**Kick-off: 100 W servo motor, 40 mm flange**

Builders of small pick-and-place machines, labellers and test rigs need a compact AC servo motor with a built-in absolute encoder. They run it from our existing 200 V three-phase amplifier. No brake is needed.

**Output**
- 100 W at the shaft; 0.318 N m continuous and 1.11 N m peak; 6000 rpm maximum.
- The amplifier gives 0.84 A continuous and 2.9 A peak.
- 20-bit position within a turn. Turns are counted with the power off, from a battery in the cable.
- Rotor inertia at least 0.05 kg cm², so that belt axes stay steady.

**Fits to customers' machines**
- 40 mm square face, 30 h7 pilot 2.5 mm high, two M4 screws on a 46 mm circle in opposite corners, driven from behind.
- Shaft 8 h6, 25 mm long, with a 3 x 3 x 14 key and an M3 thread, 6 mm deep, in its end.
- Existing power plug: enters a mouth 13.4 x 4.1 mm, keyed at both ends; six contacts for 0.7 mm pins at 2.1 mm pitch, two M2 screws 12.5 mm apart.
- Existing seven-contact encoder plug, held by M2 screws.

**Limits**
- At most 95 mm behind the mounting face, 55 mm high over the connectors, and 450 g.
- Shaft loads of 78 N radial, 20 mm from the face, and 54 N axial. Bearings to last 20,000 h at 3000 rpm.
- Continuous duty in air of 0 to 40 °C, on a 200 x 200 x 6 mm aluminium plate.
- IP65 with both plugs fitted, except at the shaft.

**Business**
- 100,000 a year. This is a middle-priced product: cost counts, but not ahead of accuracy and life.
- We wind, machine and assemble in house. Suppliers cover forgings, mouldings, castings, sheet metal, sintered parts, extrusions, rubber, springs, bearings, magnets and electronics.

---

## What the ratings and loads ask

100 W at 0.318 N m is 100 / 0.318 = 314 rad/s, or 3000 rpm. The amplifier's currents fix the torque constant: 0.318 / 0.84 = 0.38 N m/A, plus about 0.016 N m of drag.

The front bearing sits partly inside the pilot, with its centre 2.5 mm behind the mounting face. The rear bearing's centre is 49.2 mm further back. With 78 N at 20 mm:

- front: 78 x 71.7 / 49.2 = 114 N
- rear: 78 x 22.5 / 49.2 = 36 N

The larger load goes straight into the flange, and only 36 N passes through the frame and its bolts.

## Filling a 40 mm square

The M4 screws need a way in from behind, so two opposite corners carry 7.5 mm grooves along the body. They limit the stator to 36.5 mm outside, which leaves 1.1 mm of frame under each groove.

| Choice | Taken | Alternative | Why it loses |
|---|---|---|---|
| Slots and poles | 12 and 10 | 12 and 8 | Winding factor 0.866 against 0.933. At equal gap field, torque falls to about 0.30 N m. It also cogs 24 times a turn instead of 60, and so more strongly |
| Rotor diameter | 23 mm | 21 mm, with more room for copper | Inertia goes with the fourth power: about 0.043 kg cm², under the limit |
| Stator iron | whole rings | twelve separate teeth | More copper fits, but twelve joints cross a 1.85 mm yoke and must build a true bore round a 0.3 mm gap |
| Housing | extruded frame between two castings | one deep cast can | 1° of draft over 35 mm takes 0.6 mm, more than half the wall under the grooves |
| Encoder | reflective optical disc | magnet and chip on the shaft end | It would have to split one field period a turn into 2²⁰ parts; the optical chip splits each line into 4096 |

## Torque from 0.84 A

The stack is 78 sheets of 0.35 mm, or 27.3 mm. Teeth are 3.4 mm wide. The slot floor is an arc about the axis, which keeps the yoke at an even 1.85 mm.

Each tooth carries 74 turns of 0.212 mm wire. A 0.9 mm way stays open between neighbouring coils for the winding needle. I estimate 0.128 mWb linked per turn, warm. A phase has four coils in series, so the constant is 1.5 x 5 x √2 x 4 x 74 x 0.000128 = 0.40 N m/A. At 0.84 A this gives 0.336 − 0.016 = 0.32 N m. At 2.9 A saturation takes a little, and I expect 1.11 N m. Neither figure has a margin.

Cold, the constant is about 0.43, so the back-EMF at 6000 rpm is 0.43 / √3 x 628 = 156 V. That fits under 200 V, but full peak torque will fade above roughly 4900 rpm.

The rotor's inertia is 0.026 (core) + 0.028 (magnets) + 0.005 (the rest) = 0.059 kg cm².

## Getting 33 W out

A phase has 10 Ω, so the copper loses 3 x 0.84² x 10 x 1.34 = 28 W warm. Iron and bearings add about 5 W. The wire runs at 24 A/mm², which is only sensible if the coils touch something solid. Filled epoxy, cast under vacuum, therefore joins them to the frame and rear bracket.

With an estimated 1.5 K/W from frame to air, the frame reaches 40 + 1.5 x 33 = 90 °C. The winding reaches about 107 °C and the encoder about 98 °C.

The frame is shrunk on the stack by 0.05 mm. Heating by 70 K eases that by 11e-6 x 36.5 x 70 = 0.03 mm, which is all that the loosest fit has. A 1.5 mm pin and the resin therefore back up the grip. At peak torque the pin would see 1110 / 18.25 = 61 N, or 15 MPa of shear over the 2.8 mm that lies in the stack.

## Holding the shaft without play

The front 608 bearing is fixed: bonded, held by a retainer plate, and locked on the shaft by a snap ring. The rear 696 slides in its seat, so heat cannot jam the pair. An O-ring stops its outer ring creeping.

The rotor stands 2.7 mm out of the stack in front, so its magnets pull it back with about 13 N. A wave washer pressed from 1.0 to 0.7 mm gives about 30 N, which leaves 17 N on the front bearing; a harder push on the shaft's end takes up that bearing's play. A picked shim takes up the length tolerances.

The shaft's most stressed section is the 7.7 mm undercut at the front bearing's shoulder: 35.7 N x 46.7 mm / 44.8 mm³ = 37 MPa in bending, with 1110 / 89.6 = 12 MPa of shear at peak torque. Even with the highest notch factors of a snap ring groove, 4 and 2.5, that makes √(148² + 3 x 30²) = 157 MPa, against roughly 250 MPa that C45 bears in rotating bending.

## Twenty bits behind a hot motor

The disc has 256 lines, and the chip divides each by 4096: 256 x 4096 = 2²⁰. The 1.5 mm optical gap tolerates 0.5 mm either way and needs no shims. A two-pole ring magnet and battery-fed switches are to count the turns. The model leaves out these switches and the board's other small electronics. A steel plate screens the switches from the rotor.

## Pieces and processes at 100,000 a year

| Pieces | Material | Process | What it asks of the shape |
|---|---|---|---|
| Flange, rear bracket, encoder cover | A380 | die casting, coating, machining | draft, even walls, bare seats cut after coating |
| Frame | 6063-T6 | extrusion, sawn and bored | one section all along |
| Laminations | M270-35A | stamping | peg notches open to the rim, behind teeth |
| Insulators, power socket | PBT-GF30 V0 | injection moulding | thin walls, one parting plane |
| Encoder frame | PPS-GF40 | injection moulding | hollow posts, locating pegs |
| Shaft; hub | C45; 6061-T6 | turning; the shaft also ground | undercuts at the shaft's pressed seats |
| Rotor core | sintered steel | pressing, sizing | a straight prism |
| Retainer, shield | DC01 | stamping, zinc plating | flat |
| Power pins | brass C260 | wire bending, gilding | one bend at most |
| Gasket | NBR | rubber moulding | narrow webs |
| Connection and encoder boards | FR4 | four copper layers, etched | holes for locating pegs |

Bearings, magnets, wire, slot film, terminal pins, disc, encoder chip, encoder socket, springs, O-rings and screws are bought.

## Sealing and wiring

The flange's 0.8 mm O-ring is squeezed to 0.64 mm, the cover gasket from 0.8 to 0.65 mm, and the encoder socket's ring from 1.0 to 0.8 mm. Each loses about a fifth. Liquid gasket closes the power socket, both frame ends and the tie bolts' heads.

Coil ends are wrapped on 24 terminal pins and soldered into a ring board, which forms the star. Three phase pins bend into that board. The earth pin runs whole to a lug on the rear bracket. The seven encoder wires are about 70 mm long and fold twice, so the plug goes in while the cover is held clear.

## Building and servicing it

1. Wind the stack, solder on the board, and drop the stator into the heated frame.
2. Fit the bracket with its socket, solder the phase pins through the bore, and pot.
3. Build the rotor with both bearings and the flange. Lay in washer and shim, insert the rotor, and tighten two M2.5 tie bolts.
4. Fit shield, encoder frame, hub and board. Calibrate against a master encoder.
5. Plug in the lead and close the cover with two M2 screws.

The encoder can be reached with the cover off, but a new one needs calibration. The potted stator cannot be rewound.

## Check against the brief

| Target | Verdict |
|---|---|
| 100 W, 0.318 and 1.11 N m from the given currents | to be tested; calculated 0.32 and 1.11, no margin; if short, the stack must grow, for which 12.5 mm of length is free |
| 6000 rpm on 200 V | to be tested; 156 V back-EMF |
| 20 bits, turns kept by battery | resolution met; accuracy to be tested after calibration, and turn counting once its switches are designed in |
| Inertia 0.05 kg cm² | met, 0.059 |
| Flange, shaft and plug fits | pilot 30 h7 x 2.5, 46 mm circle and shaft 8 h6 x 25 met; plugs to be checked against their drawings; the heads of M4 cap screws, 7 mm across, clear the grooves by only 0.17 mm (knurled, 0.06 mm), so no flat washers fit under them. The frame's ±0.2 mm can use that up: the grooves need closer limits, and the screws plain heads |
| 95 mm behind face, 55 mm high | met, 82.5 and 49.5 mm |
| 450 g | met, 400 g |
| Shaft loads, 20,000 h | to be tested; estimated 35,000 h front, 28,000 h rear, without the grease, whose life at 90 °C must be worked out and its type specified |
| Continuous duty at 40 °C | to be tested |
| IP65 except at the shaft | to be tested |
| Middle price | not costed; needs quotes and our own work times before release |

Weak spots still open:

- The encoder's plug is rated to 105 °C, only 7 K above the estimate. If measurement doesn't confirm that, it needs a hotter-rated type.
- The frame is 0.7 mm thick where the O-ring seat passes under the grooves, and 0.5 mm at the seat's chamfered edge. Its strength in boring and use must be worked out, or the seat made shallower for a thinner O-ring.
- The M3 thread leaves 0.7 mm below the keyway, and 0.35 mm at its countersink. The brief imposes both key and thread; if a stress sum fails there, the buyer must be asked for a smaller thread.

design.py (build123d, millimetres) builds the pieces and their assembly, and ends with product, the parts list, where each made piece names the folder of its shop programs. Part 1 of 2:

FILE: design.py
"""100 W AC servo motor with a 40 mm flange: 12 slots, 10 poles, 20-bit absolute encoder, keyed shaft, no brake.

Pieces are built about the motor's axis as z, with the shaft end toward +z and the sockets toward +y.
"""

import functools
import math

from build123d import *


# Section of the body
SQUARE = 40
CORNER_R = 2
GROOVE = 7.5  # way for the mounting screws, in two opposite corners
GROOVE_R = 4
GROOVE_EDGE_R = 1.1
DRAFT = 1  # outside of the die castings
CORE_DRAFT = 3  # their pockets
CAST_R = 0.6  # inside corners of the die castings
PLASTIC_DRAFT = 0.6
LEAD_IN = 0.3
SPIGOT_PLAY = 0.02
PEG_PLAY = 0.1  # of a moulded peg in its hole
M2, M2_CLEAR = 2, 2.4

# Lengths, and stations along the axis from the mounting face
BODY_L = 82.5
FLANGE_T = 7.5
FRAME_L = 35
BAND_L = 8.7
GASKET_GAP = 0.65
Z_FRAME = -FLANGE_T
Z_BAND = Z_FRAME - FRAME_L
Z_GASKET = Z_BAND - BAND_L
Z_COVER = Z_GASKET - GASKET_GAP
COVER_L = BODY_L + Z_COVER

# Flange: 30 h7 pilot and two holes for M4 screws on a 46 circle, the standard 40 mm servo face
PILOT_D, PILOT_H, PILOT_CHAMFER = 30, 2.5, 0.4
LUG_T = 5
MOUNT_PCD, MOUNT_HOLE = 46, 4.3
TIE_PCD, TIE_D = 43, 2.5
TIE_L = 45
THROAT_D = 12.5
FRONT_BEARING = (8, 22, 7)  # 608: bore, outside, width; 35,000 h under the rated loads
FRONT_RING_D = 12.5  # over its inner ring
FRONT_SEAT_D = FRONT_BEARING[1] + 0.02  # with room for retaining compound
BALL_SHARE, RACE_PLAY = 0.5, 0.03  # a ball's share of a bearing's section, and its play in the race
Z_FRONT_BEARING = 1  # its outer face
Z_RETAINER = Z_FRONT_BEARING - FRONT_BEARING[2]
RELIEF_D, RELIEF_H = 19, 0.3  # keeps the shoulder off the inner ring
FRONT_SPIGOT_D, FRONT_SPIGOT_L = 36, 2.6
FLANGE_ROOM_D = 34.2  # room for the coil ends
CORING_R, CORING_W, CORING_ARC, CORING_H = 14.4, 3.6, 124, 3.8  # two pockets round the bearing
RETAINER_D, RETAINER_BORE, RETAINER_T, RETAINER_PCD = 32.4, 19, 1, 27.4
RETAINER_FLATS, RETAINER_SCREW_L, RETAINER_THREAD_L = 26, 4, 4.3

# Frame
STATOR_D = 36.5
SHRINK = 0.05  # of the frame on the stator
KEY_PIN_D, KEY_PIN_L, KEY_PIN_ANGLE = 1.5, 6, 30  # clocks stator and rear bracket to the frame
Z_KEY_PIN = Z_BAND + 0.3  # its back end
KEY_GROOVE_END, KEY_GROOVE_W, KEY_GROOVE_L = STATOR_D / 2 + 0.1, 1.6, 7.3
TIE_CLEAR = 3
O_RING_CORD, O_RING_SEAT_D, O_RING_SEAT_L, O_RING_LEAD_IN = 0.8, 37.25, 1.1, 0.2
PLUG_SCREW_PITCH, PLUG_SCREW_FROM_END = 12.5, 1.7
PLUG_SCREW_DEPTH = 3.6  # for screws that stand 3.2 out of the plug at most; the holes end blind in the resin, 0.9 short of the coils

# Stator
SLOTS = 12
SHEET_T, SHEETS = 0.35, 78  # each stack is gauged and made up to length within half a sheet
STACK_L = SHEET_T * SHEETS
Z_STACK = -11.7
Z_STACK_END = Z_STACK - STACK_L
STATOR_BORE = 23.6
TOOTH_W, TOOTH_TIP, SLOT_FLOOR, SLOT_MOUTH, SLOT_R = 3.4, 12.5, 16.4, 1.6, 0.25  # the floor is an arc about the axis, which leaves an even yoke
LINER_T, LINER_FOLD = 0.13, 1.6  # its lips are folded over the wound coils, which leaves 2 of creepage to the tooth tips
INSULATOR_D, INSULATOR_FLATS, INSULATOR_T, INSULATOR_H = 35.8, 34.9, 0.8, 3  # the flats take the gates
INNER_TAB_W, OUTER_TAB_W, OUTER_TAB_D = 4.6, 4, 33.7
STACK_PEGS, STACK_PEG_R, STACK_PEG_L = ((90, 1), (270, 1.2)), 17.6, 1  # angle and diameter: an insulator fits the stack one way
PEG_NOTCH_L = 0.85  # from a peg's middle out past the stack's rim
TURNS, WIRE_D, NEEDLE_WAY = 74, 0.212, 0.9  # 2.5 ohms a coil; the winding needle passes between two coils
COIL_FROM, COIL_TO = TOOTH_TIP + LINER_T, 16.1  # along the tooth
COIL_LEAD_L = 3  # from a terminal pin into its coil
TERMINAL_AT, TERMINAL_D, TERMINAL_L, TERMINAL_SUNK = (11.95, 1.5), 0.5, 4.2, 1.4
TERMINAL_POST_T, TERMINAL_POST_H, WRAP_L, BOARD_SEAT_H, BOARD_SEAT_D = 1.7, 2.5, 1, 3.7, 34.1
BOARD_PEG_ANGLES, BOARD_PEG_D, BOARD_PEG_H = (0, 150), 1, 5.6  # they enter the board ahead of the terminal pins, one way only
RING_BOARD_D, RING_BOARD_BORE, RING_BOARD_T = 33.6, 16.1, 1
Z_RING_BOARD = Z_STACK_END - BOARD_SEAT_H - RING_BOARD_T
TERMINAL_HOLE, PIN_HOLE = 0.8, 1
RESIN_FRONT_D, RESIN_FRONT, RESIN_STEP, RESIN_BORE = 34, 3.5, 0.5, 15.7  # as the potting mandrel leaves them

# Power socket: earth, W, V, U and two brake pins that stay unused
MOUTH_W, MOUTH_L = 13.4, 4.1
Z_MOUTH = -47.35
MOUTH_KEYS = ((1, 1.3, 0.75), (-1, 0.9, 0.45))  # end, width, height
POWER_SOCKET_W = 16.2
MOUTH_DEPTH, POWER_SOCKET_H, POWER_LIP_T, POWER_WALL = 5.3, 6.7, 2.6, 0.9
POWER_RIB_W, POWER_RIB_T = 1, 1.2  # they slide into the bracket's notch
NOTCH_DRAFT, NOTCH_PLAY, NOTCH_END_PLAY = 1.5, 0.1, 0.15  # on each side and behind the socket, filled with sealant
POWER_LIP = Z_BAND - Z_MOUTH
PINS, PIN_PITCH, PIN_D = 6, 2.1, 0.7
PIN_SUNK, EARTH_PIN_SUNK = 1.8, 0.6
PIN_PLAY, BRAKE_PIN_L = 0.05, 6
PIN_ROWS, PIN_BEND_R = (10.6, 9.1), 1  # the phases' tails enter the board in two rows, for creepage
PIN_TIP = 0.6  # beyond the board, which may lie 0.3 either way along the tails
PIN_TAIL_L = Z_RING_BOARD + RING_BOARD_T + PIN_TIP - Z_MOUTH
PIN_XS = [(k - (PINS - 1) / 2) * PIN_PITCH for k in range(PINS)]
PIN_PADS = [(PIN_XS[k], PIN_ROWS[k % 2]) for k in (1, 2, 3)]
EARTH_KNEE, EARTH_BEND, EARTH_TAIL_L = 12, 45, 4.8  # the earth pin turns aside into its lug

# Rear bracket
REAR_SPIGOT_L, POCKET_D, POCKET_L, POCKET_DRAFT = 2.4, 34.6, 7.85, 2
Z_POCKET = Z_BAND - POCKET_L
REAR_BEARING = (6, 15, 5)  # 696: bore, outside, width
REAR_RING_D = 8.9  # over its inner ring
REAR_SEAT_D = REAR_BEARING[1] + 0.006  # the middle of H6
CREEP_CORD, CREEP_GROOVE_D, CREEP_GROOVE_W = 1, 16.7, 1.3  # an O-ring centres the sliding outer ring and keeps it from creeping
Z_REAR_BEARING = -49.2  # its front face
Z_HUB = Z_REAR_BEARING - REAR_BEARING[2]
Z_CREEP_RING = Z_REAR_BEARING - REAR_BEARING[2] / 2
SHIM_T, WAVE_GAP, WAVE_H, WAVE_T, WAVE_D, WAVE_BORE = 0.2, 0.7, 1, 0.25, 14.7, 11.5  # the washer preloads both bearings, against the magnets' pull toward the back
Z_WAVE_SEAT = Z_HUB - SHIM_T - WAVE_GAP
BOSS_D, BOSS_BORE, Z_BOSS = 19, 10.5, -56.3
PLATFORM_D, Z_PLATFORM = 34, -54  # the encoder's seat
TIE_HEAD_ROOM, Z_TIE_HEAD = 4.8, -47.5
LUG_D, LUG_SHEET, LUG_L, BARREL_D, BARREL_L = 5, 0.5, 7.5, 2, 3.5
EARTH_SCREW_L, EARTH_WASHER_D, EARTH_WASHER_T, EARTH_SEAT_W = 5, 5.5, 0.4, 6.2
Z_EARTH_SEAT = Z_MOUTH - BARREL_D / 2 - EARTH_WASHER_T

# Encoder cover
COVER_INSET, COVER_DRAFT, COVER_EDGE_R = 0.05, 0.6, 0.6
COVER_WALL, COVER_CORE_DRAFT = 1.6, 1.5
COVER_SCREW_AT = (17.6, 11.8)
COVER_SCREW_L, COVER_THREAD_L, COVER_HOLE = 35, 6.4, 2.5
STEP_AT, STEP_H, STEP_R = (13.6, 5.9), 1.6, 3  # the steps for the screw heads
COVER_BOSS, COVER_CHORD = (11.2, 8.3), 17.3  # a corner block presses the gasket inward of screw and tie bolt
COVER_CORING_AT, COVER_CORING_D, COVER_CORING_L = (15.4, 16), 4.6, 17.5
LAND_D, LAND_FLAT = 3.6, 1.2  # a land at each screw seats on the bracket and limits the gasket's squeeze
SPOT_D, SPOT_H = 4.2, 0.1  # bare seats, through which the screws earth the cover
GASKET_INSET = 0.15
GASKET_T = 0.8  # before it is squeezed
PAD_L, PAD_W, PAD_H, PAD_R, PAD_EDGE_R = 16.2, 19.6, 3, 3, 0.7
PAD_X, Z_PAD = 5.8, -72.4
WINDOW_L, WINDOW_W = 5, 12.4
SEAL_CORD, SEAL_SEAT_W, SEAL_SEAT_H = 1, 1.3, 0.8
SOCKET_THREAD_L = 3.65  # blind, since the screws stand outside the seal

# Encoder socket, with x along the motor and z up
SOCKET_L, SOCKET_W, SOCKET_BASE_T, SOCKET_H, SOCKET_R = 13.4, 17, 1, 6.5, 1.9
SOCKET_HOLES = (4.8, 6.6)  # inserts on one diagonal, screws on the other
SOCKET_FRONT, SOCKET_BACK, SOCKET_FRONT_STEP, SOCKET_BACK_STEP = 3.1, -2.7, -3.9, -4.6
CAVITY_L, CAVITY_W = 4.4, 14
BAY_L, BAY_W, BAY_AT = 2.7, 8.5, 0.4
INSERT_D, CONTACT_D, CONTACT_TOP = 2.9, 0.5, 5.5
CAVITY_DEPTH, SOCKET_SPIGOT_H, INSERT_L, CONTACT_TAIL, SOCKET_SCREW_L = 5, 1.5, 4, 4, 4
CONTACTS = [(0, -5), (0, -1), (-1.6, 0), (0, 1), (-1.6, 2), (0, 3), (0, 5)]
CLIP_W, CLIP_SLOT, CLIP_AT, CLIP_T = 2.5, 0.55, 7.7, 0.2
FINGER_PITCH, FINGER_W, FINGER_AT, FINGER_R = 1.2, 0.8, 5.2, 0.75
CLIP_STRAP_AT, CLIP_STRAP_W, CLIP_STRAP_H = 1.3, 1.2, 0.9
SOCKET_DIMPLES, DIMPLE_H = ((4.8, 2.6, 2), (4.8, 0.5, 1)), 0.15  # x, y, diameter
SOCKET_WASHER_T = 0.3

# Shaft: 8 h6 with a DIN 6885 key 3 x 3 x 14 and an M3 end
SHAFT_D, SHAFT_OUT, SHAFT_CHAMFER = 8, 25, 0.5
KEY_W, KEY_L, KEY_ANGLE = 3, 14, 250
KEYWAY_W, KEYWAY_H = KEY_W - 0.02, 1.8  # P9
END_THREAD, END_SINK_D = 3, 3.7
END_THREAD_L = 8  # 6 of full thread
BEARING_PRESS = 0.003  # k5, which leaves a C3 bearing 0.01 of its clearance
SLIP = 0.008  # off a shaft that a bore slides over
COLLAR_D, CORE_BORE, CORE_PRESS, NECK_D = 10.5, 9, 0.015, 8
SNAP_GROOVE_D, SNAP_GROOVE_W, SNAP_D, SNAP_T = 7.6, 1.1, 10.2, 1  # snap ring SW 8, which takes thrust toward the back
UNDERCUT_W, UNDERCUT_H = 1, 0.15  # where the grinding wheel runs out
HUB_BORE, Z_HUB_STEP = 5.5, Z_HUB + 0.3  # the bearing passes over the hub's seat, and the step stays inside its ring
Z_SHAFT_END, HUB_THREAD, HUB_THREAD_L = -58.9, 2.5, 5.5

# Rotor
POLES = 10
ROTOR_L = 30
Z_ROTOR = Z_STACK_END + ROTOR_L
CORE_FLATS, MAGNET_W, MAGNET_D, WRAP_T = 18.6, 5.8, 22.8, 0.1
PUTTY_D, PUTTY_H, PUTTY_R = 2, 0.7, 6.4

# Encoder, with z toward the back
SHIELD_T, SHIELD_BORE = 0.5, BOSS_D + 0.3
Z_ENCODER = Z_PLATFORM - SHIELD_T
ENCODER_D, ENCODER_WALL, ENCODER_BASE_T, ENCODER_H = 32.6, 1.1, 1.5, 10.4
DECK_H, DECK_T, DECK_BORE = 2, 1.3, 10.5
POST_R, POST_ANGLES, POST_D = 13.7, (90, 215, 325), 4.4  # uneven, so that the encoder fits one way
ENCODER_SCREW_L, ENCODER_WASHER_T = 16, 0.8
DOWEL_R, DOWEL_D, DOWEL_H, DOWEL_BOSS_D, DOWEL_HOLE, DOWEL_SLOT = 14.2, 1.5, 1.6, 2.4, 1.6, 2.1  # two pegs locate the board, in a hole and a slot
TRACK_R, CHIP_ANGLE = 9.3, 180  # where the chip reads the disc's 256 lines and its absolute track
CHIP_W, CHIP_T, LIGHT_GAP = 5, 0.9, 1.5  # the chip bears 0.5 either way in its gap, and 0.4 sideways
DISC_D, DISC_T, DISC_BORE = 22, 1, 8.1  # its play on the hub is the room for centring it by its lines
HUB_D, HUB_FLANGE_D, HUB_FLANGE_T, HUB_PILOT_D, HUB_PILOT_L, HUB_WEB = 8.5, 13, 1, 8, 2.2, 2.2
HUB_SEAT = Z_HUB - Z_ENCODER + ENCODER_H - CHIP_T - LIGHT_GAP - DISC_T
HUB_BORE_L, HUB_L = HUB_SEAT - HUB_WEB, HUB_SEAT + HUB_PILOT_L
HUB_SCREW_L, HUB_SCREW_CLEAR, HUB_HEAD_ROOM = 6, 2.8, 5.4
COUNT_MAGNET_D, COUNT_MAGNET_T = 12, 1
BOARD_T, BOARD_BORE = 1.2, 4
HEADER_AT, HEADER_L, HEADER_W, HEADER_H, PLUG_H, WAYS = (0, -9.6), 9, 3, 4.7, 6.3, 7  # Molex Pico-Clasp, 1 mm pitch
LATCH_W, LATCH_T = 4.5, 1.45
PLUG_GRIP = 0.02  # its lock
FOLD_FROM, FOLD_TO, FOLD_LOW, FOLD_R = 6, 19, 6.2, 1.9  # the lead's slack, from the header

UP = (Align.CENTER, Align.CENTER, Align.MIN)
DOWN = (Align.CENTER, Align.CENTER, Align.MAX)


def polar(r, angle):
    return r * math.cos(math.radians(angle)), r * math.sin(math.radians(angle))


def lean(height, angle):
    return height * math.tan(math.radians(angle))


def both(x, y):
    return [(x, y), (-x, -y)]


MOUNT_HOLES = both(*polar(MOUNT_PCD / 2, 135))
TIE_HOLES = both(*polar(TIE_PCD / 2, 45))
RETAINER_HOLES = both(RETAINER_PCD / 2, 0)
COVER_HOLES = both(*COVER_SCREW_AT)
POSTS = [polar(POST_R, a) for a in POST_ANGLES]
POST_THREADS = [(-x, y) for x, y in POSTS]
DOWELS = both(DOWEL_R, 0)
KEY_PIN_AT, KEY_NOTCH_D = polar(STATOR_D / 2, KEY_PIN_ANGLE), KEY_PIN_D + 0.05
EARTH_HOLE = Vector(PIN_XS[0], EARTH_KNEE) + polar(EARTH_TAIL_L - BARREL_L + LUG_L, 270 - EARTH_BEND)
TOOTH_ANGLES = [k * 360 / SLOTS for k in range(SLOTS)]
HALF_PITCH = 180 / SLOTS
TERMINALS = [[Vector(TERMINAL_AT[0], side * TERMINAL_AT[1]).rotate(Axis.Z, a) for side in (-1, 1)] for a in TOOTH_ANGLES]
BOARD_PEGS = [polar(TERMINAL_AT[0], a) for a in BOARD_PEG_ANGLES]

# Places on the motor's axis of what the resin encloses
MOUTH = Plane(origin=(0, SQUARE / 2, Z_MOUTH), x_dir=(0, 0, 1), z_dir=(0, 1, 0)).location
EARTH_PIN_PLACE = MOUTH * Pos(0, PIN_XS[0]) * Rot(0, 0, -90)
LONG_PIN_PLACES, POWER_PIN_PLACES, BRAKE_PIN_PLACES = ([MOUTH * Pos(0, PIN_XS[k]) for k in ways] for ways in ((1, 3), (2,), (4, 5)))
LUG_PLACE = Pos(EARTH_HOLE.X, EARTH_HOLE.Y, Z_EARTH_SEAT + EARTH_WASHER_T) * Rot(0, 0, 90 - EARTH_BEND)
STACK_END = Pos(0, 0, Z_STACK_END) * Rot(0, 180, 0)
TERMINAL_PLACES = [STACK_END * Pos(p.X, p.Y, TERMINAL_POST_H - TERMINAL_SUNK) for pair in TERMINALS for p in pair]
COIL_PLACES = [Pos(0, 0, Z_STACK - STACK_L / 2) * Rot(0, 0, a) for a in TOOTH_ANGLES]
LINER_PLACES = [place * Rot(0, 0, HALF_PITCH) for place in COIL_PLACES]


def turned(points, mode=Mode.ADD):
    """Revolves a half section of (radius, z) points about z in the piece that is being built."""
    with BuildSketch(Plane.XZ) as half:
        Polygon(*points, align=None)
    return revolve(half.sketch, Axis.Z, mode=mode)


def drafted(section, amount, angle, plane=Plane.XY):
    """A flat section laid on a plane and extruded, narrowing by the draft angle as it goes."""
    with BuildPart() as prism:
        extrude(section, amount, dir=(0, 0, 1))
        draft([f for f in prism.faces() if abs(f.normal_at().Z) < 0.01], Plane.XY if amount > 0 else Plane.XY.reverse(), angle)
    return plane * prism.part


def rectangle(x, y, radius):
    with BuildSketch() as face:
        RectangleRounded(x, y, radius)
    return face.sketch


def stadium(x, y):
    with BuildSketch() as face:
        SlotOverall(y, x, rotation=90)
    return face.sketch


def body_section(inset=0.0):
    """The square with its two screw grooves."""
    half, wall = SQUARE / 2 - inset, SQUARE / 2 - GROOVE - inset
    corners = [(half, half, CORNER_R), (-wall, half, GROOVE_EDGE_R), (-wall, wall, GROOVE_R + inset), (-half, wall, GROOVE_EDGE_R)]
    corners += [(-x, -y, r) for x, y, r in corners]
    return rounded_polygon(corners)


def rounded_polygon(corners):
    """A face through (x, y, radius) corners."""
    with BuildSketch() as face:
        Polygon(*[c[:2] for c in corners], align=None)
        for x, y, r in corners:
            if r:
                fillet(face.vertices().sort_by_distance((x, y, 0))[0], r)
    return face.sketch


def flange_body(stock=0.0):
    """The flange's drafted block with its two lugs, before any bore."""
    with BuildPart() as body:
        add(drafted(body_section(), -(FLANGE_T + stock), DRAFT))
        add(drafted(rectangle(SQUARE, SQUARE, CORNER_R), -LUG_T, DRAFT))
    return body.part


def flange_coring():
    with BuildPart() as pockets:
        with BuildSketch(Plane.XY.offset(Z_RETAINER - 1)):
            for middle in (90, 270):
                with BuildLine(mode=Mode.PRIVATE) as path:
                    CenterArc((0, 0), CORING_R, middle - CORING_ARC / 2, CORING_ARC)
                SlotArc(path.edges()[0], CORING_W)
        extrude(amount=CORING_H + 1, taper=CORE_DRAFT)
        fillet(pockets.edges().group_by(Axis.Z)[-1], CAST_R)
    return pockets.part


@functools.cache
def make_flange():
    """Origin on the mounting face."""
    seat, pilot, spigot = FRONT_SEAT_D / 2, PILOT_D / 2, (FRONT_SPIGOT_D - SPIGOT_PLAY) / 2
    end = Z_FRAME - FRONT_SPIGOT_L
    with BuildPart() as flange:
        add(flange_body())
        turned([(0, 0), (pilot, 0), (pilot, PILOT_H - PILOT_CHAMFER), (pilot - PILOT_CHAMFER, PILOT_H), (0, PILOT_H)])
        turned([(0, Z_FRAME), (0, end), (spigot - LEAD_IN, end), (spigot, end + LEAD_IN), (spigot, Z_FRAME)])
        turned([(0, end), (FLANGE_ROOM_D / 2 + 0.1, end), (FLANGE_ROOM_D / 2 + 0.1, Z_FRAME), (FLANGE_ROOM_D / 2 - 0.4, Z_RETAINER),
                (seat + LEAD_IN, Z_RETAINER), (seat, Z_RETAINER + LEAD_IN), (seat, Z_FRONT_BEARING), (RELIEF_D / 2, Z_FRONT_BEARING),
                (RELIEF_D / 2, Z_FRONT_BEARING + RELIEF_H), (THROAT_D / 2, Z_FRONT_BEARING + RELIEF_H), (THROAT_D / 2, PILOT_H), (0, PILOT_H)], Mode.SUBTRACT)
        add(flange_coring(), mode=Mode.SUBTRACT)
        with Locations(MOUNT_HOLES):
            Cylinder(MOUNT_HOLE / 2, LUG_T, align=DOWN, mode=Mode.SUBTRACT)
        with Locations(TIE_HOLES):
            Hole(TIE_D / 2)
        with Locations([(x, y, Z_RETAINER) for x, y in RETAINER_HOLES]):
            Cylinder(M2 / 2, RETAINER_THREAD_L, align=UP, mode=Mode.SUBTRACT)
    return flange.part


@functools.cache
def make_frame():
    """Origin on the front face; the stator stops on the step between the two bores."""
    front, seat, ring, step = FRONT_SPIGOT_D / 2, (STATOR_D - SHRINK) / 2, O_RING_SEAT_D / 2, Z_STACK - Z_FRAME
    with BuildPart() as frame:
        extrude(body_section(), -FRAME_L)
        turned([(0, 0), (ring + O_RING_LEAD_IN, 0), (ring, -O_RING_LEAD_IN), (ring, -O_RING_SEAT_L), (front, -O_RING_SEAT_L), (front, step), (seat, step),
                (seat, LEAD_IN - FRAME_L), (seat + LEAD_IN, -FRAME_L), (0, -FRAME_L)], Mode.SUBTRACT)
        with Locations(TIE_HOLES):
            Hole(TIE_CLEAR / 2)
        with BuildSketch(Plane.XY.offset(-FRAME_L)):
            with PolarLocations(KEY_GROOVE_END - KEY_PIN_D / 2, 1, KEY_PIN_ANGLE):
                SlotCenterToCenter(KEY_PIN_D, KEY_GROOVE_W)
        extrude(amount=KEY_GROOVE_L, mode=Mode.SUBTRACT)
        with BuildSketch(Plane.XZ):
            with Locations((0, PLUG_SCREW_FROM_END - FRAME_L)), GridLocations(PLUG_SCREW_PITCH, 0, 2, 1):
                Circle(M2 / 2)
        extrude(amount=-SQUARE / 2, mode=Mode.SUBTRACT)
    return frame.part


def socket_notch():
    """The bracket's notch for the power socket, with a groove in each side."""
    half, top, reach = POWER_SOCKET_W / 2 + NOTCH_PLAY, SQUARE / 2, POCKET_L + 2 * REAR_SPIGOT_L
    grow = 2 * lean(reach, NOTCH_DRAFT)
    with BuildPart() as notch:
        for width, height, middle in ((2 * half, POWER_SOCKET_H + 2, top - POWER_SOCKET_H / 2), (2 * (half + POWER_RIB_W), POWER_RIB_T + 2 * NOTCH_PLAY, top - POWER_LIP_T + POWER_RIB_T / 2)):
            add(drafted(rectangle(width + grow, height + grow, 0.45), -reach, NOTCH_DRAFT, Plane((0, middle, reach - POCKET_L))))
    return notch.part


def key_notch():
    """The spigot's notch for the key pin."""
    floor = Z_KEY_PIN - Z_BAND - 0.2
    seat = Plane((*polar(STATOR_D / 2 - 1, KEY_PIN_ANGLE), floor), x_dir=(*polar(1, KEY_PIN_ANGLE), 0), z_dir=(0, 0, 1))
    return drafted(rectangle(4, KEY_GROOVE_W, 0.3), 2 * REAR_SPIGOT_L, -POCKET_DRAFT, seat)


def bracket_pocket():
    """Half section of the cast room for the connection board, from its mouth to the bearing boss."""
    mouth, floor, boss = POCKET_D / 2, POCKET_D / 2 - lean(POCKET_L + REAR_SPIGOT_L, POCKET_DRAFT), Z_REAR_BEARING - Z_BAND
    return [(mouth + lean(2, POCKET_DRAFT), REAR_SPIGOT_L + 2, 0), (floor, -POCKET_L, 1), (BOSS_D / 2 + 0.4, -POCKET_L, CAST_R), (BOSS_D / 2, boss, 0)]


def earth_seat():
    """A rib on the pocket's floor, from the bearing boss to the wall, that brings the lug level with the earth pin."""
    start, end, way = RESIN_BORE / 2 + 1, POCKET_D / 2 + 0.5, EARTH_HOLE.normalized()
    top = Plane(way * (start + end) / 2 + (0, 0, Z_EARTH_SEAT - Z_BAND), x_dir=way, z_dir=(0, 0, 1))
    return drafted(rectangle(end - start, EARTH_SEAT_W, 1), Z_POCKET - Z_EARTH_SEAT - 0.5, -2 * CORE_DRAFT, top)


@functools.cache
def make_rear_bracket():
    """Origin on the face that meets the frame."""
    spigot, seat = (STATOR_D - SHRINK - SPIGOT_PLAY) / 2, REAR_SEAT_D / 2
    mouth, wave, platform, end = (z - Z_BAND for z in (Z_REAR_BEARING, Z_WAVE_SEAT, Z_PLATFORM, Z_BOSS))
    with BuildPart() as bracket:
        add(drafted(body_section(), BAND_L, DRAFT, Plane.XY.offset(-BAND_L)))
        turned([(0, 0), (spigot, 0), (spigot, REAR_SPIGOT_L - LEAD_IN), (spigot - LEAD_IN, REAR_SPIGOT_L), (0, REAR_SPIGOT_L)])
        turned([(0, -BAND_L), (0, end), (BOSS_D / 2 - LEAD_IN, end), (BOSS_D / 2, end + LEAD_IN), (BOSS_D / 2, platform),
                (PLATFORM_D / 2 - LEAD_IN, platform), (PLATFORM_D / 2, platform + LEAD_IN), (PLATFORM_D / 2, -BAND_L)])
        room = bracket_pocket() + [(seat + LEAD_IN, mouth, 0), (seat, mouth - LEAD_IN, 0), (seat, wave, 0), (BOSS_BORE / 2, wave, 0),
                                   (BOSS_BORE / 2, end, 0), (0, end, 0), (0, REAR_SPIGOT_L + 2, 0)]
        revolve(Plane.XZ * rounded_polygon(room), Axis.Z, mode=Mode.SUBTRACT)
        add(earth_seat())
        add([socket_notch(), key_notch()], mode=Mode.SUBTRACT)
        with Locations((0, 0, Z_CREEP_RING - Z_BAND)):
            Cylinder(CREEP_GROOVE_D / 2, CREEP_GROOVE_W, mode=Mode.SUBTRACT)
        with Locations(Plane.XY.offset(-BAND_L).reverse()), Locations([(x, -y) for x, y in TIE_HOLES]):
            CounterBoreHole(TIE_CLEAR / 2, TIE_HEAD_ROOM / 2, Z_TIE_HEAD - Z_GASKET)
        with Locations([(x, y, -BAND_L) for x, y in COVER_HOLES]):
            Cylinder(M2 / 2, COVER_THREAD_L, align=UP, mode=Mode.SUBTRACT)
        with Locations(POST_THREADS):
            Hole(M2 / 2)
        with Locations(EARTH_HOLE):
            Hole(TIE_D / 2)
    return bracket.part


PAD_TOP = Plane(origin=(PAD_X, SQUARE / 2 + PAD_H, Z_PAD - Z_COVER), x_dir=(0, 0, 1), z_dir=(0, 1, 0))


def cover_room():
    """The cover's inside: an even wall, a block in each screw's corner, and a floor under each step."""
    half, wall = SQUARE / 2 - COVER_INSET - COVER_WALL, SQUARE / 2 - GROOVE - COVER_INSET - COVER_WALL
    (bx, by), chord = COVER_BOSS, COVER_CHORD * math.sqrt(2)
    corners = [(half, by, 1.1), (chord - by, by, 2), (bx, chord - bx, 2), (bx, half, 1.2),
               (-wall, half, 1.2), (-wall, wall, GROOVE_R + COVER_INSET + COVER_WALL), (-half, wall, 1.2)]
    with BuildPart() as room:
        add(drafted(rounded_polygon(corners + [(-x, -y, r) for x, y, r in corners]), COVER_WALL - COVER_L, COVER_CORE_DRAFT))
        fillet(room.edges().group_by(Axis.Z)[0], CAST_R / 2)
        add(cover_steps(COVER_WALL), mode=Mode.SUBTRACT)
    return room.part


def cover_steps(more=0.0):
    step = drafted(rectangle(SQUARE + 2 * more, SQUARE + 2 * more, STEP_R + more), -2 * STEP_H - more, -CORE_DRAFT, Plane.XY.offset(STEP_H + more - COVER_L))
    with BuildPart() as steps:
        with Locations(both(STEP_AT[0] + SQUARE / 2, STEP_AT[1] + SQUARE / 2)):
            add(step)
    return steps.part


def cover_window():
    return drafted(stadium(WINDOW_L + 0.3, WINDOW_W + 0.3), -PAD_H - 2 * COVER_WALL, CORE_DRAFT, PAD_TOP)


def cover_corings():
    with BuildPart() as corings:
        with Locations(both(*COVER_CORING_AT)):
            Cone(COVER_CORING_D / 2 - lean(COVER_CORING_L, COVER_CORE_DRAFT), COVER_CORING_D / 2, COVER_CORING_L, align=DOWN)
        fillet(corings.edges().group_by(Axis.Z)[0], 1)
    return corings.part


def land_section(more=0.0):
    """Round a cover screw, and flat toward the outside, which leaves the gasket a web there."""
    with BuildSketch() as lands:
        with Locations(COVER_HOLES):
            Circle(LAND_D / 2 + more)
        Rectangle(2 * (COVER_SCREW_AT[0] + LAND_FLAT + more), SQUARE, mode=Mode.INTERSECT)
    return lands.sketch


@functools.cache
def cover_casting():
    with BuildPart() as cover:
        add(drafted(body_section(COVER_INSET), -COVER_L, COVER_DRAFT))
        fillet(cover.edges().group_by(Axis.Z)[0], COVER_EDGE_R)
        add(cover_steps(), mode=Mode.SUBTRACT)
        add(drafted(rectangle(PAD_L, PAD_W, PAD_R), -PAD_H - 1, -CORE_DRAFT, PAD_TOP))
        fillet(cover.edges().group_by(Axis.Y)[-1], PAD_EDGE_R)
        add([cover_room(), cover_corings()], mode=Mode.SUBTRACT)
        add([drafted(land, GASKET_GAP, CORE_DRAFT) for land in land_section().faces()])
        add(drafted(stadium(WINDOW_L + 2 * SEAL_SEAT_W, WINDOW_W + 2 * SEAL_SEAT_W), -SEAL_SEAT_H, CORE_DRAFT, PAD_TOP), mode=Mode.SUBTRACT)
        add(cover_window(), mode=Mode.SUBTRACT)
    return cover.part


@functools.cache
def make_encoder_cover():
    """Origin in its mouth."""
    with BuildPart() as cover:
        add(cover_casting())
        with Locations(COVER_HOLES):
            Hole(COVER_HOLE / 2)
        with Locations([(x, y, STEP_H - COVER_L) for x, y in COVER_HOLES]):
            Cylinder(SPOT_D / 2, SPOT_H, align=UP, mode=Mode.SUBTRACT)
        with Locations(PAD_TOP), Locations(both(*SOCKET_HOLES)):
            Cylinder(M2 / 2, SOCKET_THREAD_L, align=DOWN, mode=Mode.SUBTRACT)
    return cover.part


def make_cover_gasket():
    """Drawn at its free thickness; the cover squeezes it by a fifth, in a closed band 1.5 wide or more inward of all screws and bolts."""
    with BuildPart() as gasket:
        with BuildSketch():
            add(body_section(GASKET_INSET))
            Circle(PLATFORM_D / 2 + 0.1, mode=Mode.SUBTRACT)
            add(land_section(0.1), mode=Mode.SUBTRACT)
        extrude(amount=GASKET_T / 2, both=True)
    return gasket.part


def on_tooth(along, across):
    """A point given along and across the tooth beside the slot on +x."""
    return tuple(Vector(along, -across).rotate(Axis.Z, HALF_PITCH))[:2]


def half_width(along, gap):
    """How far from a tooth's middle a point lies that leaves a gap to its twin across the slot."""
    return lean(along, HALF_PITCH) - gap / 2 / math.cos(math.radians(HALF_PITCH))


def slot_corners(inset=0.0, mouth=SLOT_MOUTH):
    """One side of the slot on +x, from its mouth to the middle of its floor: (x, y, radius)."""
    tip, flank, floor = TOOTH_TIP + inset, TOOTH_W / 2 + inset, SLOT_FLOOR - inset
    peak = floor / math.cos(math.radians(HALF_PITCH / 2))
    return [(*on_tooth(tip, half_width(tip, mouth)), 0), (*on_tooth(tip, flank), SLOT_R - inset),
            (*on_tooth(peak - lean(flank, HALF_PITCH / 2), flank), SLOT_R - inset), (peak, 0, floor)]


def slot_outline(inset=0.0):
    side = [(STATOR_BORE / 2 - 1, SLOT_MOUTH / 2, 0)] + slot_corners(inset)
    return [(x, -y, r) for x, y, r in side[:-1]] + side[::-1]


def stator_section(outside):
    with BuildSketch() as section:
        Circle(outside / 2)
        Circle(STATOR_BORE / 2, mode=Mode.SUBTRACT)
        slot = rounded_polygon(slot_outline())
        with PolarLocations(0, SLOTS, HALF_PITCH):
            add(slot, mode=Mode.SUBTRACT)
    return section.sketch


def peg_notches():
    """For the insulators' pegs: open to the rim behind a tooth, so that its flux passes freely into the yoke."""
    with BuildSketch() as notches:
        for angle, d in STACK_PEGS:
            with PolarLocations(STACK_PEG_R, 1, angle):
                Circle((d + PEG_PLAY) / 2)
                Rectangle(PEG_NOTCH_L, d + PEG_PLAY, align=(Align.MIN, Align.CENTER))
    return notches.sketch


def make_stator_lamination():
    with BuildPart() as sheet:
        extrude(stator_section(STATOR_D), SHEET_T)
        with Locations(KEY_PIN_AT):
            Hole(KEY_NOTCH_D / 2)
        extrude(peg_notches(), SHEET_T, mode=Mode.SUBTRACT)
    return sheet.part


def make_key_pin():
    with BuildPart() as pin:
        Cylinder(KEY_PIN_D / 2, KEY_PIN_L, align=UP)
        chamfer(pin.edges().filter_by(GeomType.CIRCLE), KEY_PIN_D / 10)
    return pin.part


LINER_L = STACK_L + 2 * INSULATOR_T


def liner_face(inset):
    """One face of the film, from the end of one folded lip round the slot to the end of the other."""
    gap = NEEDLE_WAY - 2 * (LINER_T - inset)
    fold_end = slot_corners(LINER_T, NEEDLE_WAY)[0][0] + LINER_FOLD
    side = [(fold_end, gap / 2, 0)] + slot_corners(inset, gap)
    return [(x, -y, r) for x, y, r in side[:-1]] + side[::-1]


@functools.cache
def make_slot_liner():
    with BuildPart() as liner:
        extrude(rounded_polygon(liner_face(0) + liner_face(LINER_T)[::-1]), LINER_L / 2, both=True)
    return liner.part


def insulator_body(tab_d, tab_h):
    """The plate that covers the stack's end, two pegs flush with its rim, and a tab outside each coil."""
    with BuildPart() as body:
        with BuildSketch():
            add(stator_section(INSULATOR_D))
            Rectangle(INSULATOR_FLATS, STATOR_D, mode=Mode.INTERSECT)
        extrude(amount=INSULATOR_T)
        with BuildSketch(Plane.XY.offset(INSULATOR_T)):
            with PolarLocations(COIL_TO, SLOTS):
                Rectangle(2, OUTER_TAB_W, align=(Align.MIN, Align.CENTER))
            Circle(tab_d / 2, mode=Mode.INTERSECT)
        extrude(amount=tab_h - INSULATOR_T)
        with BuildSketch():
            for angle, d in STACK_PEGS:
                with Locations(polar(STACK_PEG_R, angle)):
                    Circle(d / 2)
            Circle(INSULATOR_D / 2, mode=Mode.INTERSECT)
        extrude(amount=-STACK_PEG_L)
        chamfer(body.edges().group_by(Axis.Z)[0], LEAD_IN / 2)
    return body.part


@functools.cache
def make_end_insulator():
    """Covers the stack's front end; a tab on each side of a coil keeps its turns in."""
    with BuildPart() as insulator:
        add(insulator_body(OUTER_TAB_D, INSULATOR_H))
        with BuildSketch(Plane.XY.offset(INSULATOR_T)):
            with PolarLocations(COIL_FROM, SLOTS):
                Rectangle(2, INNER_TAB_W, align=(Align.MAX, Align.CENTER))
            Circle(STATOR_BORE / 2, mode=Mode.SUBTRACT)
        extrude(amount=INSULATOR_H - INSULATOR_T)
    return insulator.part


@functools.cache
def make_terminal_insulator():
    """Covers the stack's back end: a post inside each coil is moulded round its two terminal pins, and the outer tabs and two pegs carry the board."""
    with BuildPart() as insulator:
        add(insulator_body(BOARD_SEAT_D, BOARD_SEAT_H))
        with BuildSketch(Plane.XY.offset(INSULATOR_T)):
            with PolarLocations(TERMINAL_AT[0], SLOTS):
                Rectangle(TERMINAL_POST_T, INNER_TAB_W)
        extrude(amount=TERMINAL_POST_H - INSULATOR_T)
        with Locations([(p.X, p.Y, TERMINAL_POST_H) for pair in TERMINALS for p in pair]):
            Cylinder(TERMINAL_D / 2, TERMINAL_SUNK, align=DOWN, mode=Mode.SUBTRACT)
        with Locations([(-x, y, TERMINAL_POST_H) for x, y in BOARD_PEGS]):
            Cone(BOARD_PEG_D / 2 + 0.02, BOARD_PEG_D / 2 - 0.02, BOARD_PEG_H - TERMINAL_POST_H, align=UP)
        chamfer(insulator.edges().group_by(Axis.Z)[-1], LEAD_IN)
        with Locations((-KEY_PIN_AT[0], KEY_PIN_AT[1])):
            Hole(KEY_PIN_D / 2 + PEG_PLAY)
    return insulator.part


def make_terminal_pin():
    with BuildPart() as pin:
        Cylinder(TERMINAL_D / 2, TERMINAL_L, align=UP)
        chamfer(pin.edges().group_by(Axis.Z)[-1], TERMINAL_D / 4)
    return pin.part


@functools.cache
def make_coil():
    """Round the tooth on +x, origin in the middle of the stack; the winder wraps each end round its terminal pin."""
    width, post = TOOTH_W + 2 * LINER_T, -STACK_L / 2 - TERMINAL_POST_H
    pins = [(p.X, p.Y, post) for p in TERMINALS[0]]
    build = half_width(COIL_FROM, NEEDLE_WAY) - width / 2
    with BuildPart() as coil:
        add(drafted(rectangle(width + 2 * build, LINER_L + 2 * build, build), COIL_TO - COIL_FROM, -HALF_PITCH, Plane.YZ.offset(COIL_FROM)))
        Cylinder(SLOT_FLOOR - LINER_T, 2 * LINER_L, rotation=(0, 0, 180), mode=Mode.INTERSECT)
        Box(STATOR_D, width, LINER_L, mode=Mode.SUBTRACT)
        add([Rot(0, 0, side * HALF_PITCH) * make_slot_liner() for side in (-1, 1)], mode=Mode.SUBTRACT)
        with Locations((TERMINAL_AT[0], 0, post)):
            Box(TERMINAL_POST_T, INNER_TAB_W, TERMINAL_POST_H - INSULATOR_T, align=UP, mode=Mode.SUBTRACT)
        with Locations(pins):
            with Locations(Pos(0, 0, -WRAP_L * 0.7) * Rot(0, 70, 0)):
                Cylinder(WIRE_D / 2, COIL_LEAD_L, align=UP)
            Cylinder(TERMINAL_D / 2 + WIRE_D, WRAP_L, align=DOWN)
            Cylinder(TERMINAL_D / 2, WRAP_L, align=DOWN, mode=Mode.SUBTRACT)
    return coil.part

@functools.cache
def make_connection_board():
    with BuildPart() as board:
        with BuildSketch():
            Circle(RING_BOARD_D / 2)
            Circle(RING_BOARD_BORE / 2, mode=Mode.SUBTRACT)
            with Locations([p for pair in TERMINALS for p in pair]):
                Circle(TERMINAL_HOLE / 2, mode=Mode.SUBTRACT)
            with Locations(PIN_PADS):
                Circle(PIN_HOLE / 2, mode=Mode.SUBTRACT)
            with Locations(BOARD_PEGS):
                Circle((BOARD_PEG_D + PEG_PLAY) / 2, mode=Mode.SUBTRACT)
        extrude(amount=RING_BOARD_T)
    return board.part


def potting_room():
    """What frame, stack, bracket, socket and mandrel leave open."""
    bore, front, seat, nose = STATOR_BORE / 2, FRONT_SPIGOT_D / 2, (STATOR_D - SHRINK) / 2, RESIN_FRONT_D / 2
    collar, face, step, spigot = Z_FRAME - FRONT_SPIGOT_L - LEAD_IN, Z_STACK + RESIN_FRONT, Z_STACK_END - RESIN_STEP, Z_BAND + REAR_SPIGOT_L
    pocket = [(POCKET_D / 2, spigot, 0)] + [(r, z + Z_BAND, radius) for r, z, radius in bracket_pocket()[1:]]
    rear = [(RESIN_BORE / 2, Z_REAR_BEARING, 0), (RESIN_BORE / 2, step, 0), (bore, step, 0), (bore, Z_STACK_END, 0), (seat, Z_STACK_END, 0), (seat, spigot, 0)]
    with BuildPart(mode=Mode.PRIVATE) as notch:
        add(Pos(0, 0, Z_BAND) * socket_notch())
        with Locations((0, 0, spigot)):
            Cylinder(seat, spigot - Z_MOUTH - MOUTH_L / 2 - POWER_WALL, align=DOWN, mode=Mode.INTERSECT)
        with Locations((0, SQUARE / 2 - POWER_LIP_T, Z_BAND)):
            Box(SQUARE, SQUARE, BAND_L, align=(Align.CENTER, Align.MIN, Align.MAX), mode=Mode.SUBTRACT)
    with BuildPart() as room:
        turned([(bore, Z_STACK), (front, Z_STACK), (front, collar), (nose, collar), (nose - lean(face - collar, POCKET_DRAFT), face), (bore, face)])
        revolve(Plane.XZ * rounded_polygon(pocket + rear), Axis.Z)
        with BuildSketch(Plane.XY.offset(Z_STACK_END)):
            with PolarLocations(0, SLOTS, HALF_PITCH):
                add(rounded_polygon(slot_outline()))
            Circle(bore, mode=Mode.SUBTRACT)
        extrude(amount=STACK_L)
        add([notch.part, MOUTH * lip_coring()])
        add(Pos(0, 0, Z_BAND) * earth_seat(), mode=Mode.SUBTRACT)
        with Locations(MOUTH * Pos(MOUTH_L / 2 + POWER_WALL, 0, 0)):
            Box(BAND_L, POWER_SOCKET_W + 4 * NOTCH_PLAY, POWER_SOCKET_H, align=(Align.MAX, Align.CENTER, Align.MAX), mode=Mode.SUBTRACT)
    return room.part


def make_stator_resin():
    """Cast under vacuum in the closed frame and bracket, round one stepped mandrel that seats in the frame's front bore and the bearing seat, and draws out forward.

    It fills out to the walls, carries the coil ends' heat to them, and buries board, pins and earth lug. Blanking screws keep the tapped holes free.
    Origin level with the mounting face.
    """
    buried = [([Pos(0, 0, Z_STACK)], make_end_insulator()), ([STACK_END], make_terminal_insulator()), (LINER_PLACES, make_slot_liner()), (COIL_PLACES, make_coil()),
              (TERMINAL_PLACES, make_terminal_pin()), ([Pos(0, 0, Z_RING_BOARD)], make_connection_board()), ([Pos(*KEY_PIN_AT, Z_KEY_PIN)], make_key_pin()),
              (LONG_PIN_PLACES, make_long_power_pin()), (POWER_PIN_PLACES, make_power_pin()), (BRAKE_PIN_PLACES, make_brake_pin()),
              ([EARTH_PIN_PLACE], make_earth_pin()), ([LUG_PLACE], make_earth_lug())]
    with BuildPart() as resin:
        add(potting_room())
        add([place * piece for places, piece in buried for place in places], mode=Mode.SUBTRACT)
        with Locations(LUG_PLACE):
            Cylinder(EARTH_WASHER_D / 2, EARTH_WASHER_T, align=DOWN, mode=Mode.SUBTRACT)
            Cylinder(LUG_D / 2, LUG_SHEET + 2.1, align=UP, mode=Mode.SUBTRACT)
        with Locations(MOUTH * Pos(Z_BAND + PLUG_SCREW_FROM_END - Z_MOUTH, 0, LEAD_IN - PLUG_SCREW_DEPTH)), GridLocations(0, PLUG_SCREW_PITCH, 1, 2):
            Cylinder(M2 / 2, PLUG_SCREW_DEPTH, align=UP, mode=Mode.SUBTRACT)
            Cone(M2 / 2 - LEAD_IN, M2 / 2, LEAD_IN, align=DOWN, mode=Mode.SUBTRACT)
    return resin.part


def lip_coring():
    """The pocket under the power socket's lip."""
    wall = MOUTH_L / 2 + POWER_WALL
    length = POWER_LIP - wall - POWER_WALL + NOTCH_PLAY
    return drafted(rectangle(length, MOUTH_W + 1, 0.3), POWER_LIP_T - POWER_WALL, DRAFT, Plane((wall + length / 2, 0, -POWER_LIP_T)))


@functools.cache
def make_power_socket():
    """Origin in the middle of its mouth, x along the motor and z up. Its pins go in from below, and its lip reaches over the board and seats on the frame."""
    back, wall, lip = Z_POCKET + NOTCH_END_PLAY - Z_MOUTH, MOUTH_L / 2 + POWER_WALL, POWER_LIP

    def plan(front, more=0.0):
        half = POWER_SOCKET_W / 2 + more
        wide = half + lean(front - back, NOTCH_DRAFT)
        return rounded_polygon([(back, -half, 0), (front, -wide, 0), (front, wide, 0), (back, half, 0)])

    parting = Plane.XY.offset(-POWER_LIP_T)
    with BuildPart() as socket:
        add(drafted(plan(lip), POWER_LIP_T, PLASTIC_DRAFT, parting))
        add(drafted(plan(lip, POWER_RIB_W), POWER_RIB_T, PLASTIC_DRAFT, parting))
        add(drafted(plan(wall), POWER_LIP_T - POWER_SOCKET_H, PLASTIC_DRAFT, parting))
        add(lip_coring(), mode=Mode.SUBTRACT)
        with BuildSketch(mode=Mode.PRIVATE) as mouth:
            RectangleRounded(MOUTH_L, MOUTH_W, 0.3)
            for end, width, height in MOUTH_KEYS:
                with Locations((0, end * MOUTH_W / 2)):
                    Rectangle(width, 2 * height, mode=Mode.SUBTRACT)
        add(drafted(mouth.sketch, -MOUTH_DEPTH, PLASTIC_DRAFT), mode=Mode.SUBTRACT)
        with GridLocations(0, PIN_PITCH, 1, PINS):
            Hole((PIN_D + PIN_PLAY) / 2)
    return socket.part


def bent_pin(sunk, row, angle=90, tail=PIN_TAIL_L):
    """Origin on the socket's face: down through its floor, then bent toward +x."""
    knee, (out, down) = row - SQUARE / 2, polar(tail, angle - 90)
    with BuildPart() as pin:
        with BuildLine(Plane.XZ):
            FilletPolyline((0, -sunk), (0, knee), (out, knee + down), radius=PIN_BEND_R)
        with BuildSketch(Plane.XY.offset(-sunk)):
            Circle(PIN_D / 2)
        sweep()
        chamfer(pin.faces().filter_by(GeomType.PLANE).edges(), PIN_D / 4)
    return pin.part


def make_power_pin():
    return bent_pin(PIN_SUNK, PIN_ROWS[0])


def make_long_power_pin():
    return bent_pin(PIN_SUNK, PIN_ROWS[1])


def make_earth_pin():
    """Stands higher, so that it meets the plug first, and keeps its full section all the way to the lug."""
    return bent_pin(EARTH_PIN_SUNK, EARTH_KNEE, EARTH_BEND, EARTH_TAIL_L)


def make_brake_pin():
    """Ends in the resin, since this motor has no brake."""
    with BuildPart() as pin:
        with Locations((0, 0, -PIN_SUNK)):
            Cylinder(PIN_D / 2, BRAKE_PIN_L, align=DOWN)
        chamfer(pin.edges().filter_by(GeomType.CIRCLE), PIN_D / 4)
    return pin.part


def make_earth_lug():
    """Drawn as crimped."""
    with BuildPart() as lug:
        with BuildSketch():
            Circle(LUG_D / 2)
            Rectangle(LUG_L - 1, BARREL_D - 0.4, align=(Align.MIN, Align.CENTER))
            Circle(TIE_D / 2 + 0.1, mode=Mode.SUBTRACT)
        extrude(amount=LUG_SHEET)
        with BuildSketch(Plane.YZ.offset(LUG_L)):
            with Locations((0, BARREL_D / 2)):
                Circle(BARREL_D / 2 - 0.05)
                Circle(PIN_D / 2, mode=Mode.SUBTRACT)
        extrude(amount=-BARREL_L)
    return lug.part


def make_earth_washer():
    """Its teeth bite through the bracket's coat and lock the screw; drawn pressed flat."""
    with BuildPart() as washer:
        add(ring(EARTH_WASHER_D, TIE_D + 0.2, EARTH_WASHER_T))
        with PolarLocations(EARTH_WASHER_D / 2, 9):
            Box(1.4, 0.3, EARTH_WASHER_T, align=UP, mode=Mode.SUBTRACT)
    return washer.part


def shaft_steps():
    """(diameter, z of its front end) for each step, from the tip back."""
    return [(SHAFT_D - SLIP / 2, SHAFT_OUT), (FRONT_BEARING[0] + BEARING_PRESS, Z_FRONT_BEARING), (COLLAR_D, Z_RETAINER), (CORE_BORE + CORE_PRESS, Z_ROTOR),
            (NECK_D, Z_ROTOR - ROTOR_L), (REAR_BEARING[0] + BEARING_PRESS, Z_REAR_BEARING), (HUB_BORE - SLIP, Z_HUB_STEP)]


def shaft_undercuts():
    """(diameter, z of its back end) of the relief beside each shoulder that a pressed piece stops on."""
    return [(FRONT_BEARING[0] - 2 * UNDERCUT_H, Z_RETAINER), (CORE_BORE - 2 * UNDERCUT_H, Z_ROTOR - UNDERCUT_W), (REAR_BEARING[0] - 2 * UNDERCUT_H, Z_REAR_BEARING - UNDERCUT_W)]


@functools.cache
def make_shaft():
    """Origin level with the mounting face, keyway on +x."""
    steps = shaft_steps()
    ends = [z for _, z in steps[1:]] + [Z_SHAFT_END]
    with BuildPart() as shaft:
        turned([(0, SHAFT_OUT), *(p for (d, z), end in zip(steps, ends) for p in ((d / 2, z), (d / 2, end))), (0, Z_SHAFT_END)])
        rim = lambda z: shaft.edges().filter_by(GeomType.CIRCLE).filter_by_position(Axis.Z, z - 0.01, z + 0.01).sort_by(SortBy.RADIUS)[-1]
        chamfer(rim(SHAFT_OUT), SHAFT_CHAMFER)
        chamfer([rim(Z_SHAFT_END), rim(Z_ROTOR - ROTOR_L)], LEAD_IN)
        for d, z in shaft_undercuts():
            turned([(d / 2, z), (d / 2, z + UNDERCUT_W), (COLLAR_D, z + UNDERCUT_W), (COLLAR_D, z)], Mode.SUBTRACT)
        with Locations((0, 0, Z_FRONT_BEARING)):
            add(ring(COLLAR_D, SNAP_GROOVE_D, SNAP_GROOVE_W), mode=Mode.SUBTRACT)
        with Locations((0, 0, SHAFT_OUT)):
            CounterSinkHole(END_THREAD / 2, END_SINK_D / 2, END_THREAD_L, 60)
        with Locations(Pos(0, 0, Z_SHAFT_END) * Rot(180, 0, 0)):
            CounterSinkHole(HUB_THREAD / 2, HUB_THREAD / 2 + LEAD_IN, HUB_THREAD_L, 60)
        with BuildSketch(Plane.YZ.offset(SHAFT_D / 2 - KEYWAY_H)):
            with Locations((0, SHAFT_OUT)):
                SlotOverall(2 * KEY_L, KEYWAY_W, rotation=90)
        extrude(amount=KEY_W, mode=Mode.SUBTRACT)
    return shaft.part


def make_key():
    """Form AB: one end round, the other square with the shaft's tip."""
    with BuildPart() as key:
        with BuildSketch(Plane.YZ):
            SlotOverall(2 * KEY_L, KEY_W, rotation=90)
            Rectangle(KEY_W, KEY_L, align=(Align.CENTER, Align.MAX), mode=Mode.INTERSECT)
        extrude(amount=KEY_W)
    return key.part


def core_section():
    with BuildSketch() as section:
        RegularPolygon(CORE_FLATS / 2, POLES, major_radius=False, rotation=180 / POLES)
        fillet(section.vertices(), 0.3)
    return section.sketch


def make_rotor_core():
    """One flat for each magnet."""
    with BuildPart() as core:
        extrude(core_section(), ROTOR_L)
        with Locations((0, 0, ROTOR_L)):
            CounterSinkHole(CORE_BORE / 2, CORE_BORE / 2 + LEAD_IN, counter_sink_angle=90)
    return core.part


def make_rotor_magnet():
    with BuildPart() as magnet:
        with BuildSketch():
            Circle(MAGNET_D / 2)
            with Locations((CORE_FLATS / 2, 0)):
                Rectangle(MAGNET_D, MAGNET_W, align=(Align.MIN, Align.CENTER), mode=Mode.INTERSECT)
        extrude(amount=ROTOR_L)
    return magnet.part


def ring(outside, bore, height, edge=0.0):
    with BuildPart() as piece:
        Cylinder(outside / 2, height, align=UP)
        if edge:
            chamfer(piece.edges().filter_by(GeomType.CIRCLE), edge)
        Hole(bore / 2)
    return piece.part


def make_magnet_wrap():
    return ring(MAGNET_D + 2 * WRAP_T, MAGNET_D, ROTOR_L)


def make_balance_putty():
    with BuildPart() as dab:
        Cylinder(PUTTY_D / 2, PUTTY_H, align=UP)
        fillet(dab.edges().group_by(Axis.Z)[-1], PUTTY_H - 0.1)
    return dab.part


def ball_row(bearing, play=0.0):
    """The room that the balls sweep."""
    bore, outside, width = bearing
    with BuildPart() as row:
        with Locations((0, 0, width / 2)):
            Torus((bore + outside) / 4, BALL_SHARE * (outside - bore) / 4 + play)
    return row.part


def inner_ring(bearing, shoulder):
    with BuildPart() as inner:
        add(ring(shoulder, bearing[0], bearing[2]))
        add(ball_row(bearing, RACE_PLAY), mode=Mode.SUBTRACT)
    return inner.part


def outer_ring(bearing, shoulder):
    with BuildPart() as outer:
        add(ring(bearing[1], shoulder + 0.4, bearing[2], LEAD_IN))
        add(ball_row(bearing))
    return outer.part


def make_front_bearing_inner_ring():
    return inner_ring(FRONT_BEARING, FRONT_RING_D)


def make_front_bearing_outer_ring():
    return outer_ring(FRONT_BEARING, FRONT_RING_D)


def make_rear_bearing_inner_ring():
    return inner_ring(REAR_BEARING, REAR_RING_D)


def make_rear_bearing_outer_ring():
    return outer_ring(REAR_BEARING, REAR_RING_D)


def make_snap_ring():
    with BuildPart() as snap:
        add(ring(SNAP_D, SNAP_GROOVE_D, SNAP_T))
        Box(SNAP_D, 1.5, SNAP_T, align=(Align.MIN, Align.CENTER, Align.MIN), mode=Mode.SUBTRACT)
    return snap.part


def make_shim():
    """Picked to set the wave washer's height; the toleranced lengths leave 0.8 to 1.3 for both."""
    return ring(WAVE_D, WAVE_BORE, SHIM_T)


def make_wave_washer():
    """Three waves, drawn at its free height about z = 0."""
    rise, radii = (WAVE_H - WAVE_T) / 2, (WAVE_BORE / 2, WAVE_D / 2)
    rims = [Edge.make_spline([Vector(*polar(r, a), rise * math.cos(math.radians(3 * a)) - WAVE_T / 2) for a in range(0, 360, 15)], periodic=True) for r in radii]
    with BuildPart() as washer:
        add(Solid.extrude(Face.make_surface_from_curves(*rims), (0, 0, WAVE_T)))
    return washer.part


def retainer_section():
    with BuildSketch() as section:
        Circle(RETAINER_D / 2)
        Rectangle(RETAINER_D + 1, RETAINER_FLATS, mode=Mode.INTERSECT)
        fillet(section.vertices().filter_by(lambda v: abs(v.Y) > 1), 2)
    return section.sketch


def make_bearing_retainer():
    with BuildPart() as retainer:
        extrude(retainer_section(), RETAINER_T)
        Hole(RETAINER_BORE / 2)
        with Locations(RETAINER_HOLES):
            Hole(M2_CLEAR / 2)
    return retainer.part


def make_flange_o_ring():
    with BuildPart() as seal:
        Torus((FRONT_SPIGOT_D + O_RING_CORD) / 2, O_RING_CORD / 2)
    return seal.part


def make_bearing_o_ring():
    with BuildPart() as seal:
        Torus((REAR_BEARING[1] + CREEP_CORD) / 2, CREEP_CORD / 2)
    return seal.part


def make_socket_o_ring():
    """A 10 x 1 ring, laid round the socket's spigot."""
    path = stadium(WINDOW_L + SEAL_SEAT_W, WINDOW_W + SEAL_SEAT_W).wire()
    with BuildPart() as seal:
        with BuildSketch(Plane(path @ 0, z_dir=path % 0)):
            Circle(SEAL_CORD / 2)
        sweep(path=path)
    return seal.part


def make_encoder_shield():
    """Steel between the rotor's field and the turn counter."""
    with BuildPart() as shield:
        Cylinder(ENCODER_D / 2, SHIELD_T, align=UP)
        Hole(SHIELD_BORE / 2)
        with Locations(POSTS):
            Hole(M2_CLEAR / 2)
    return shield.part
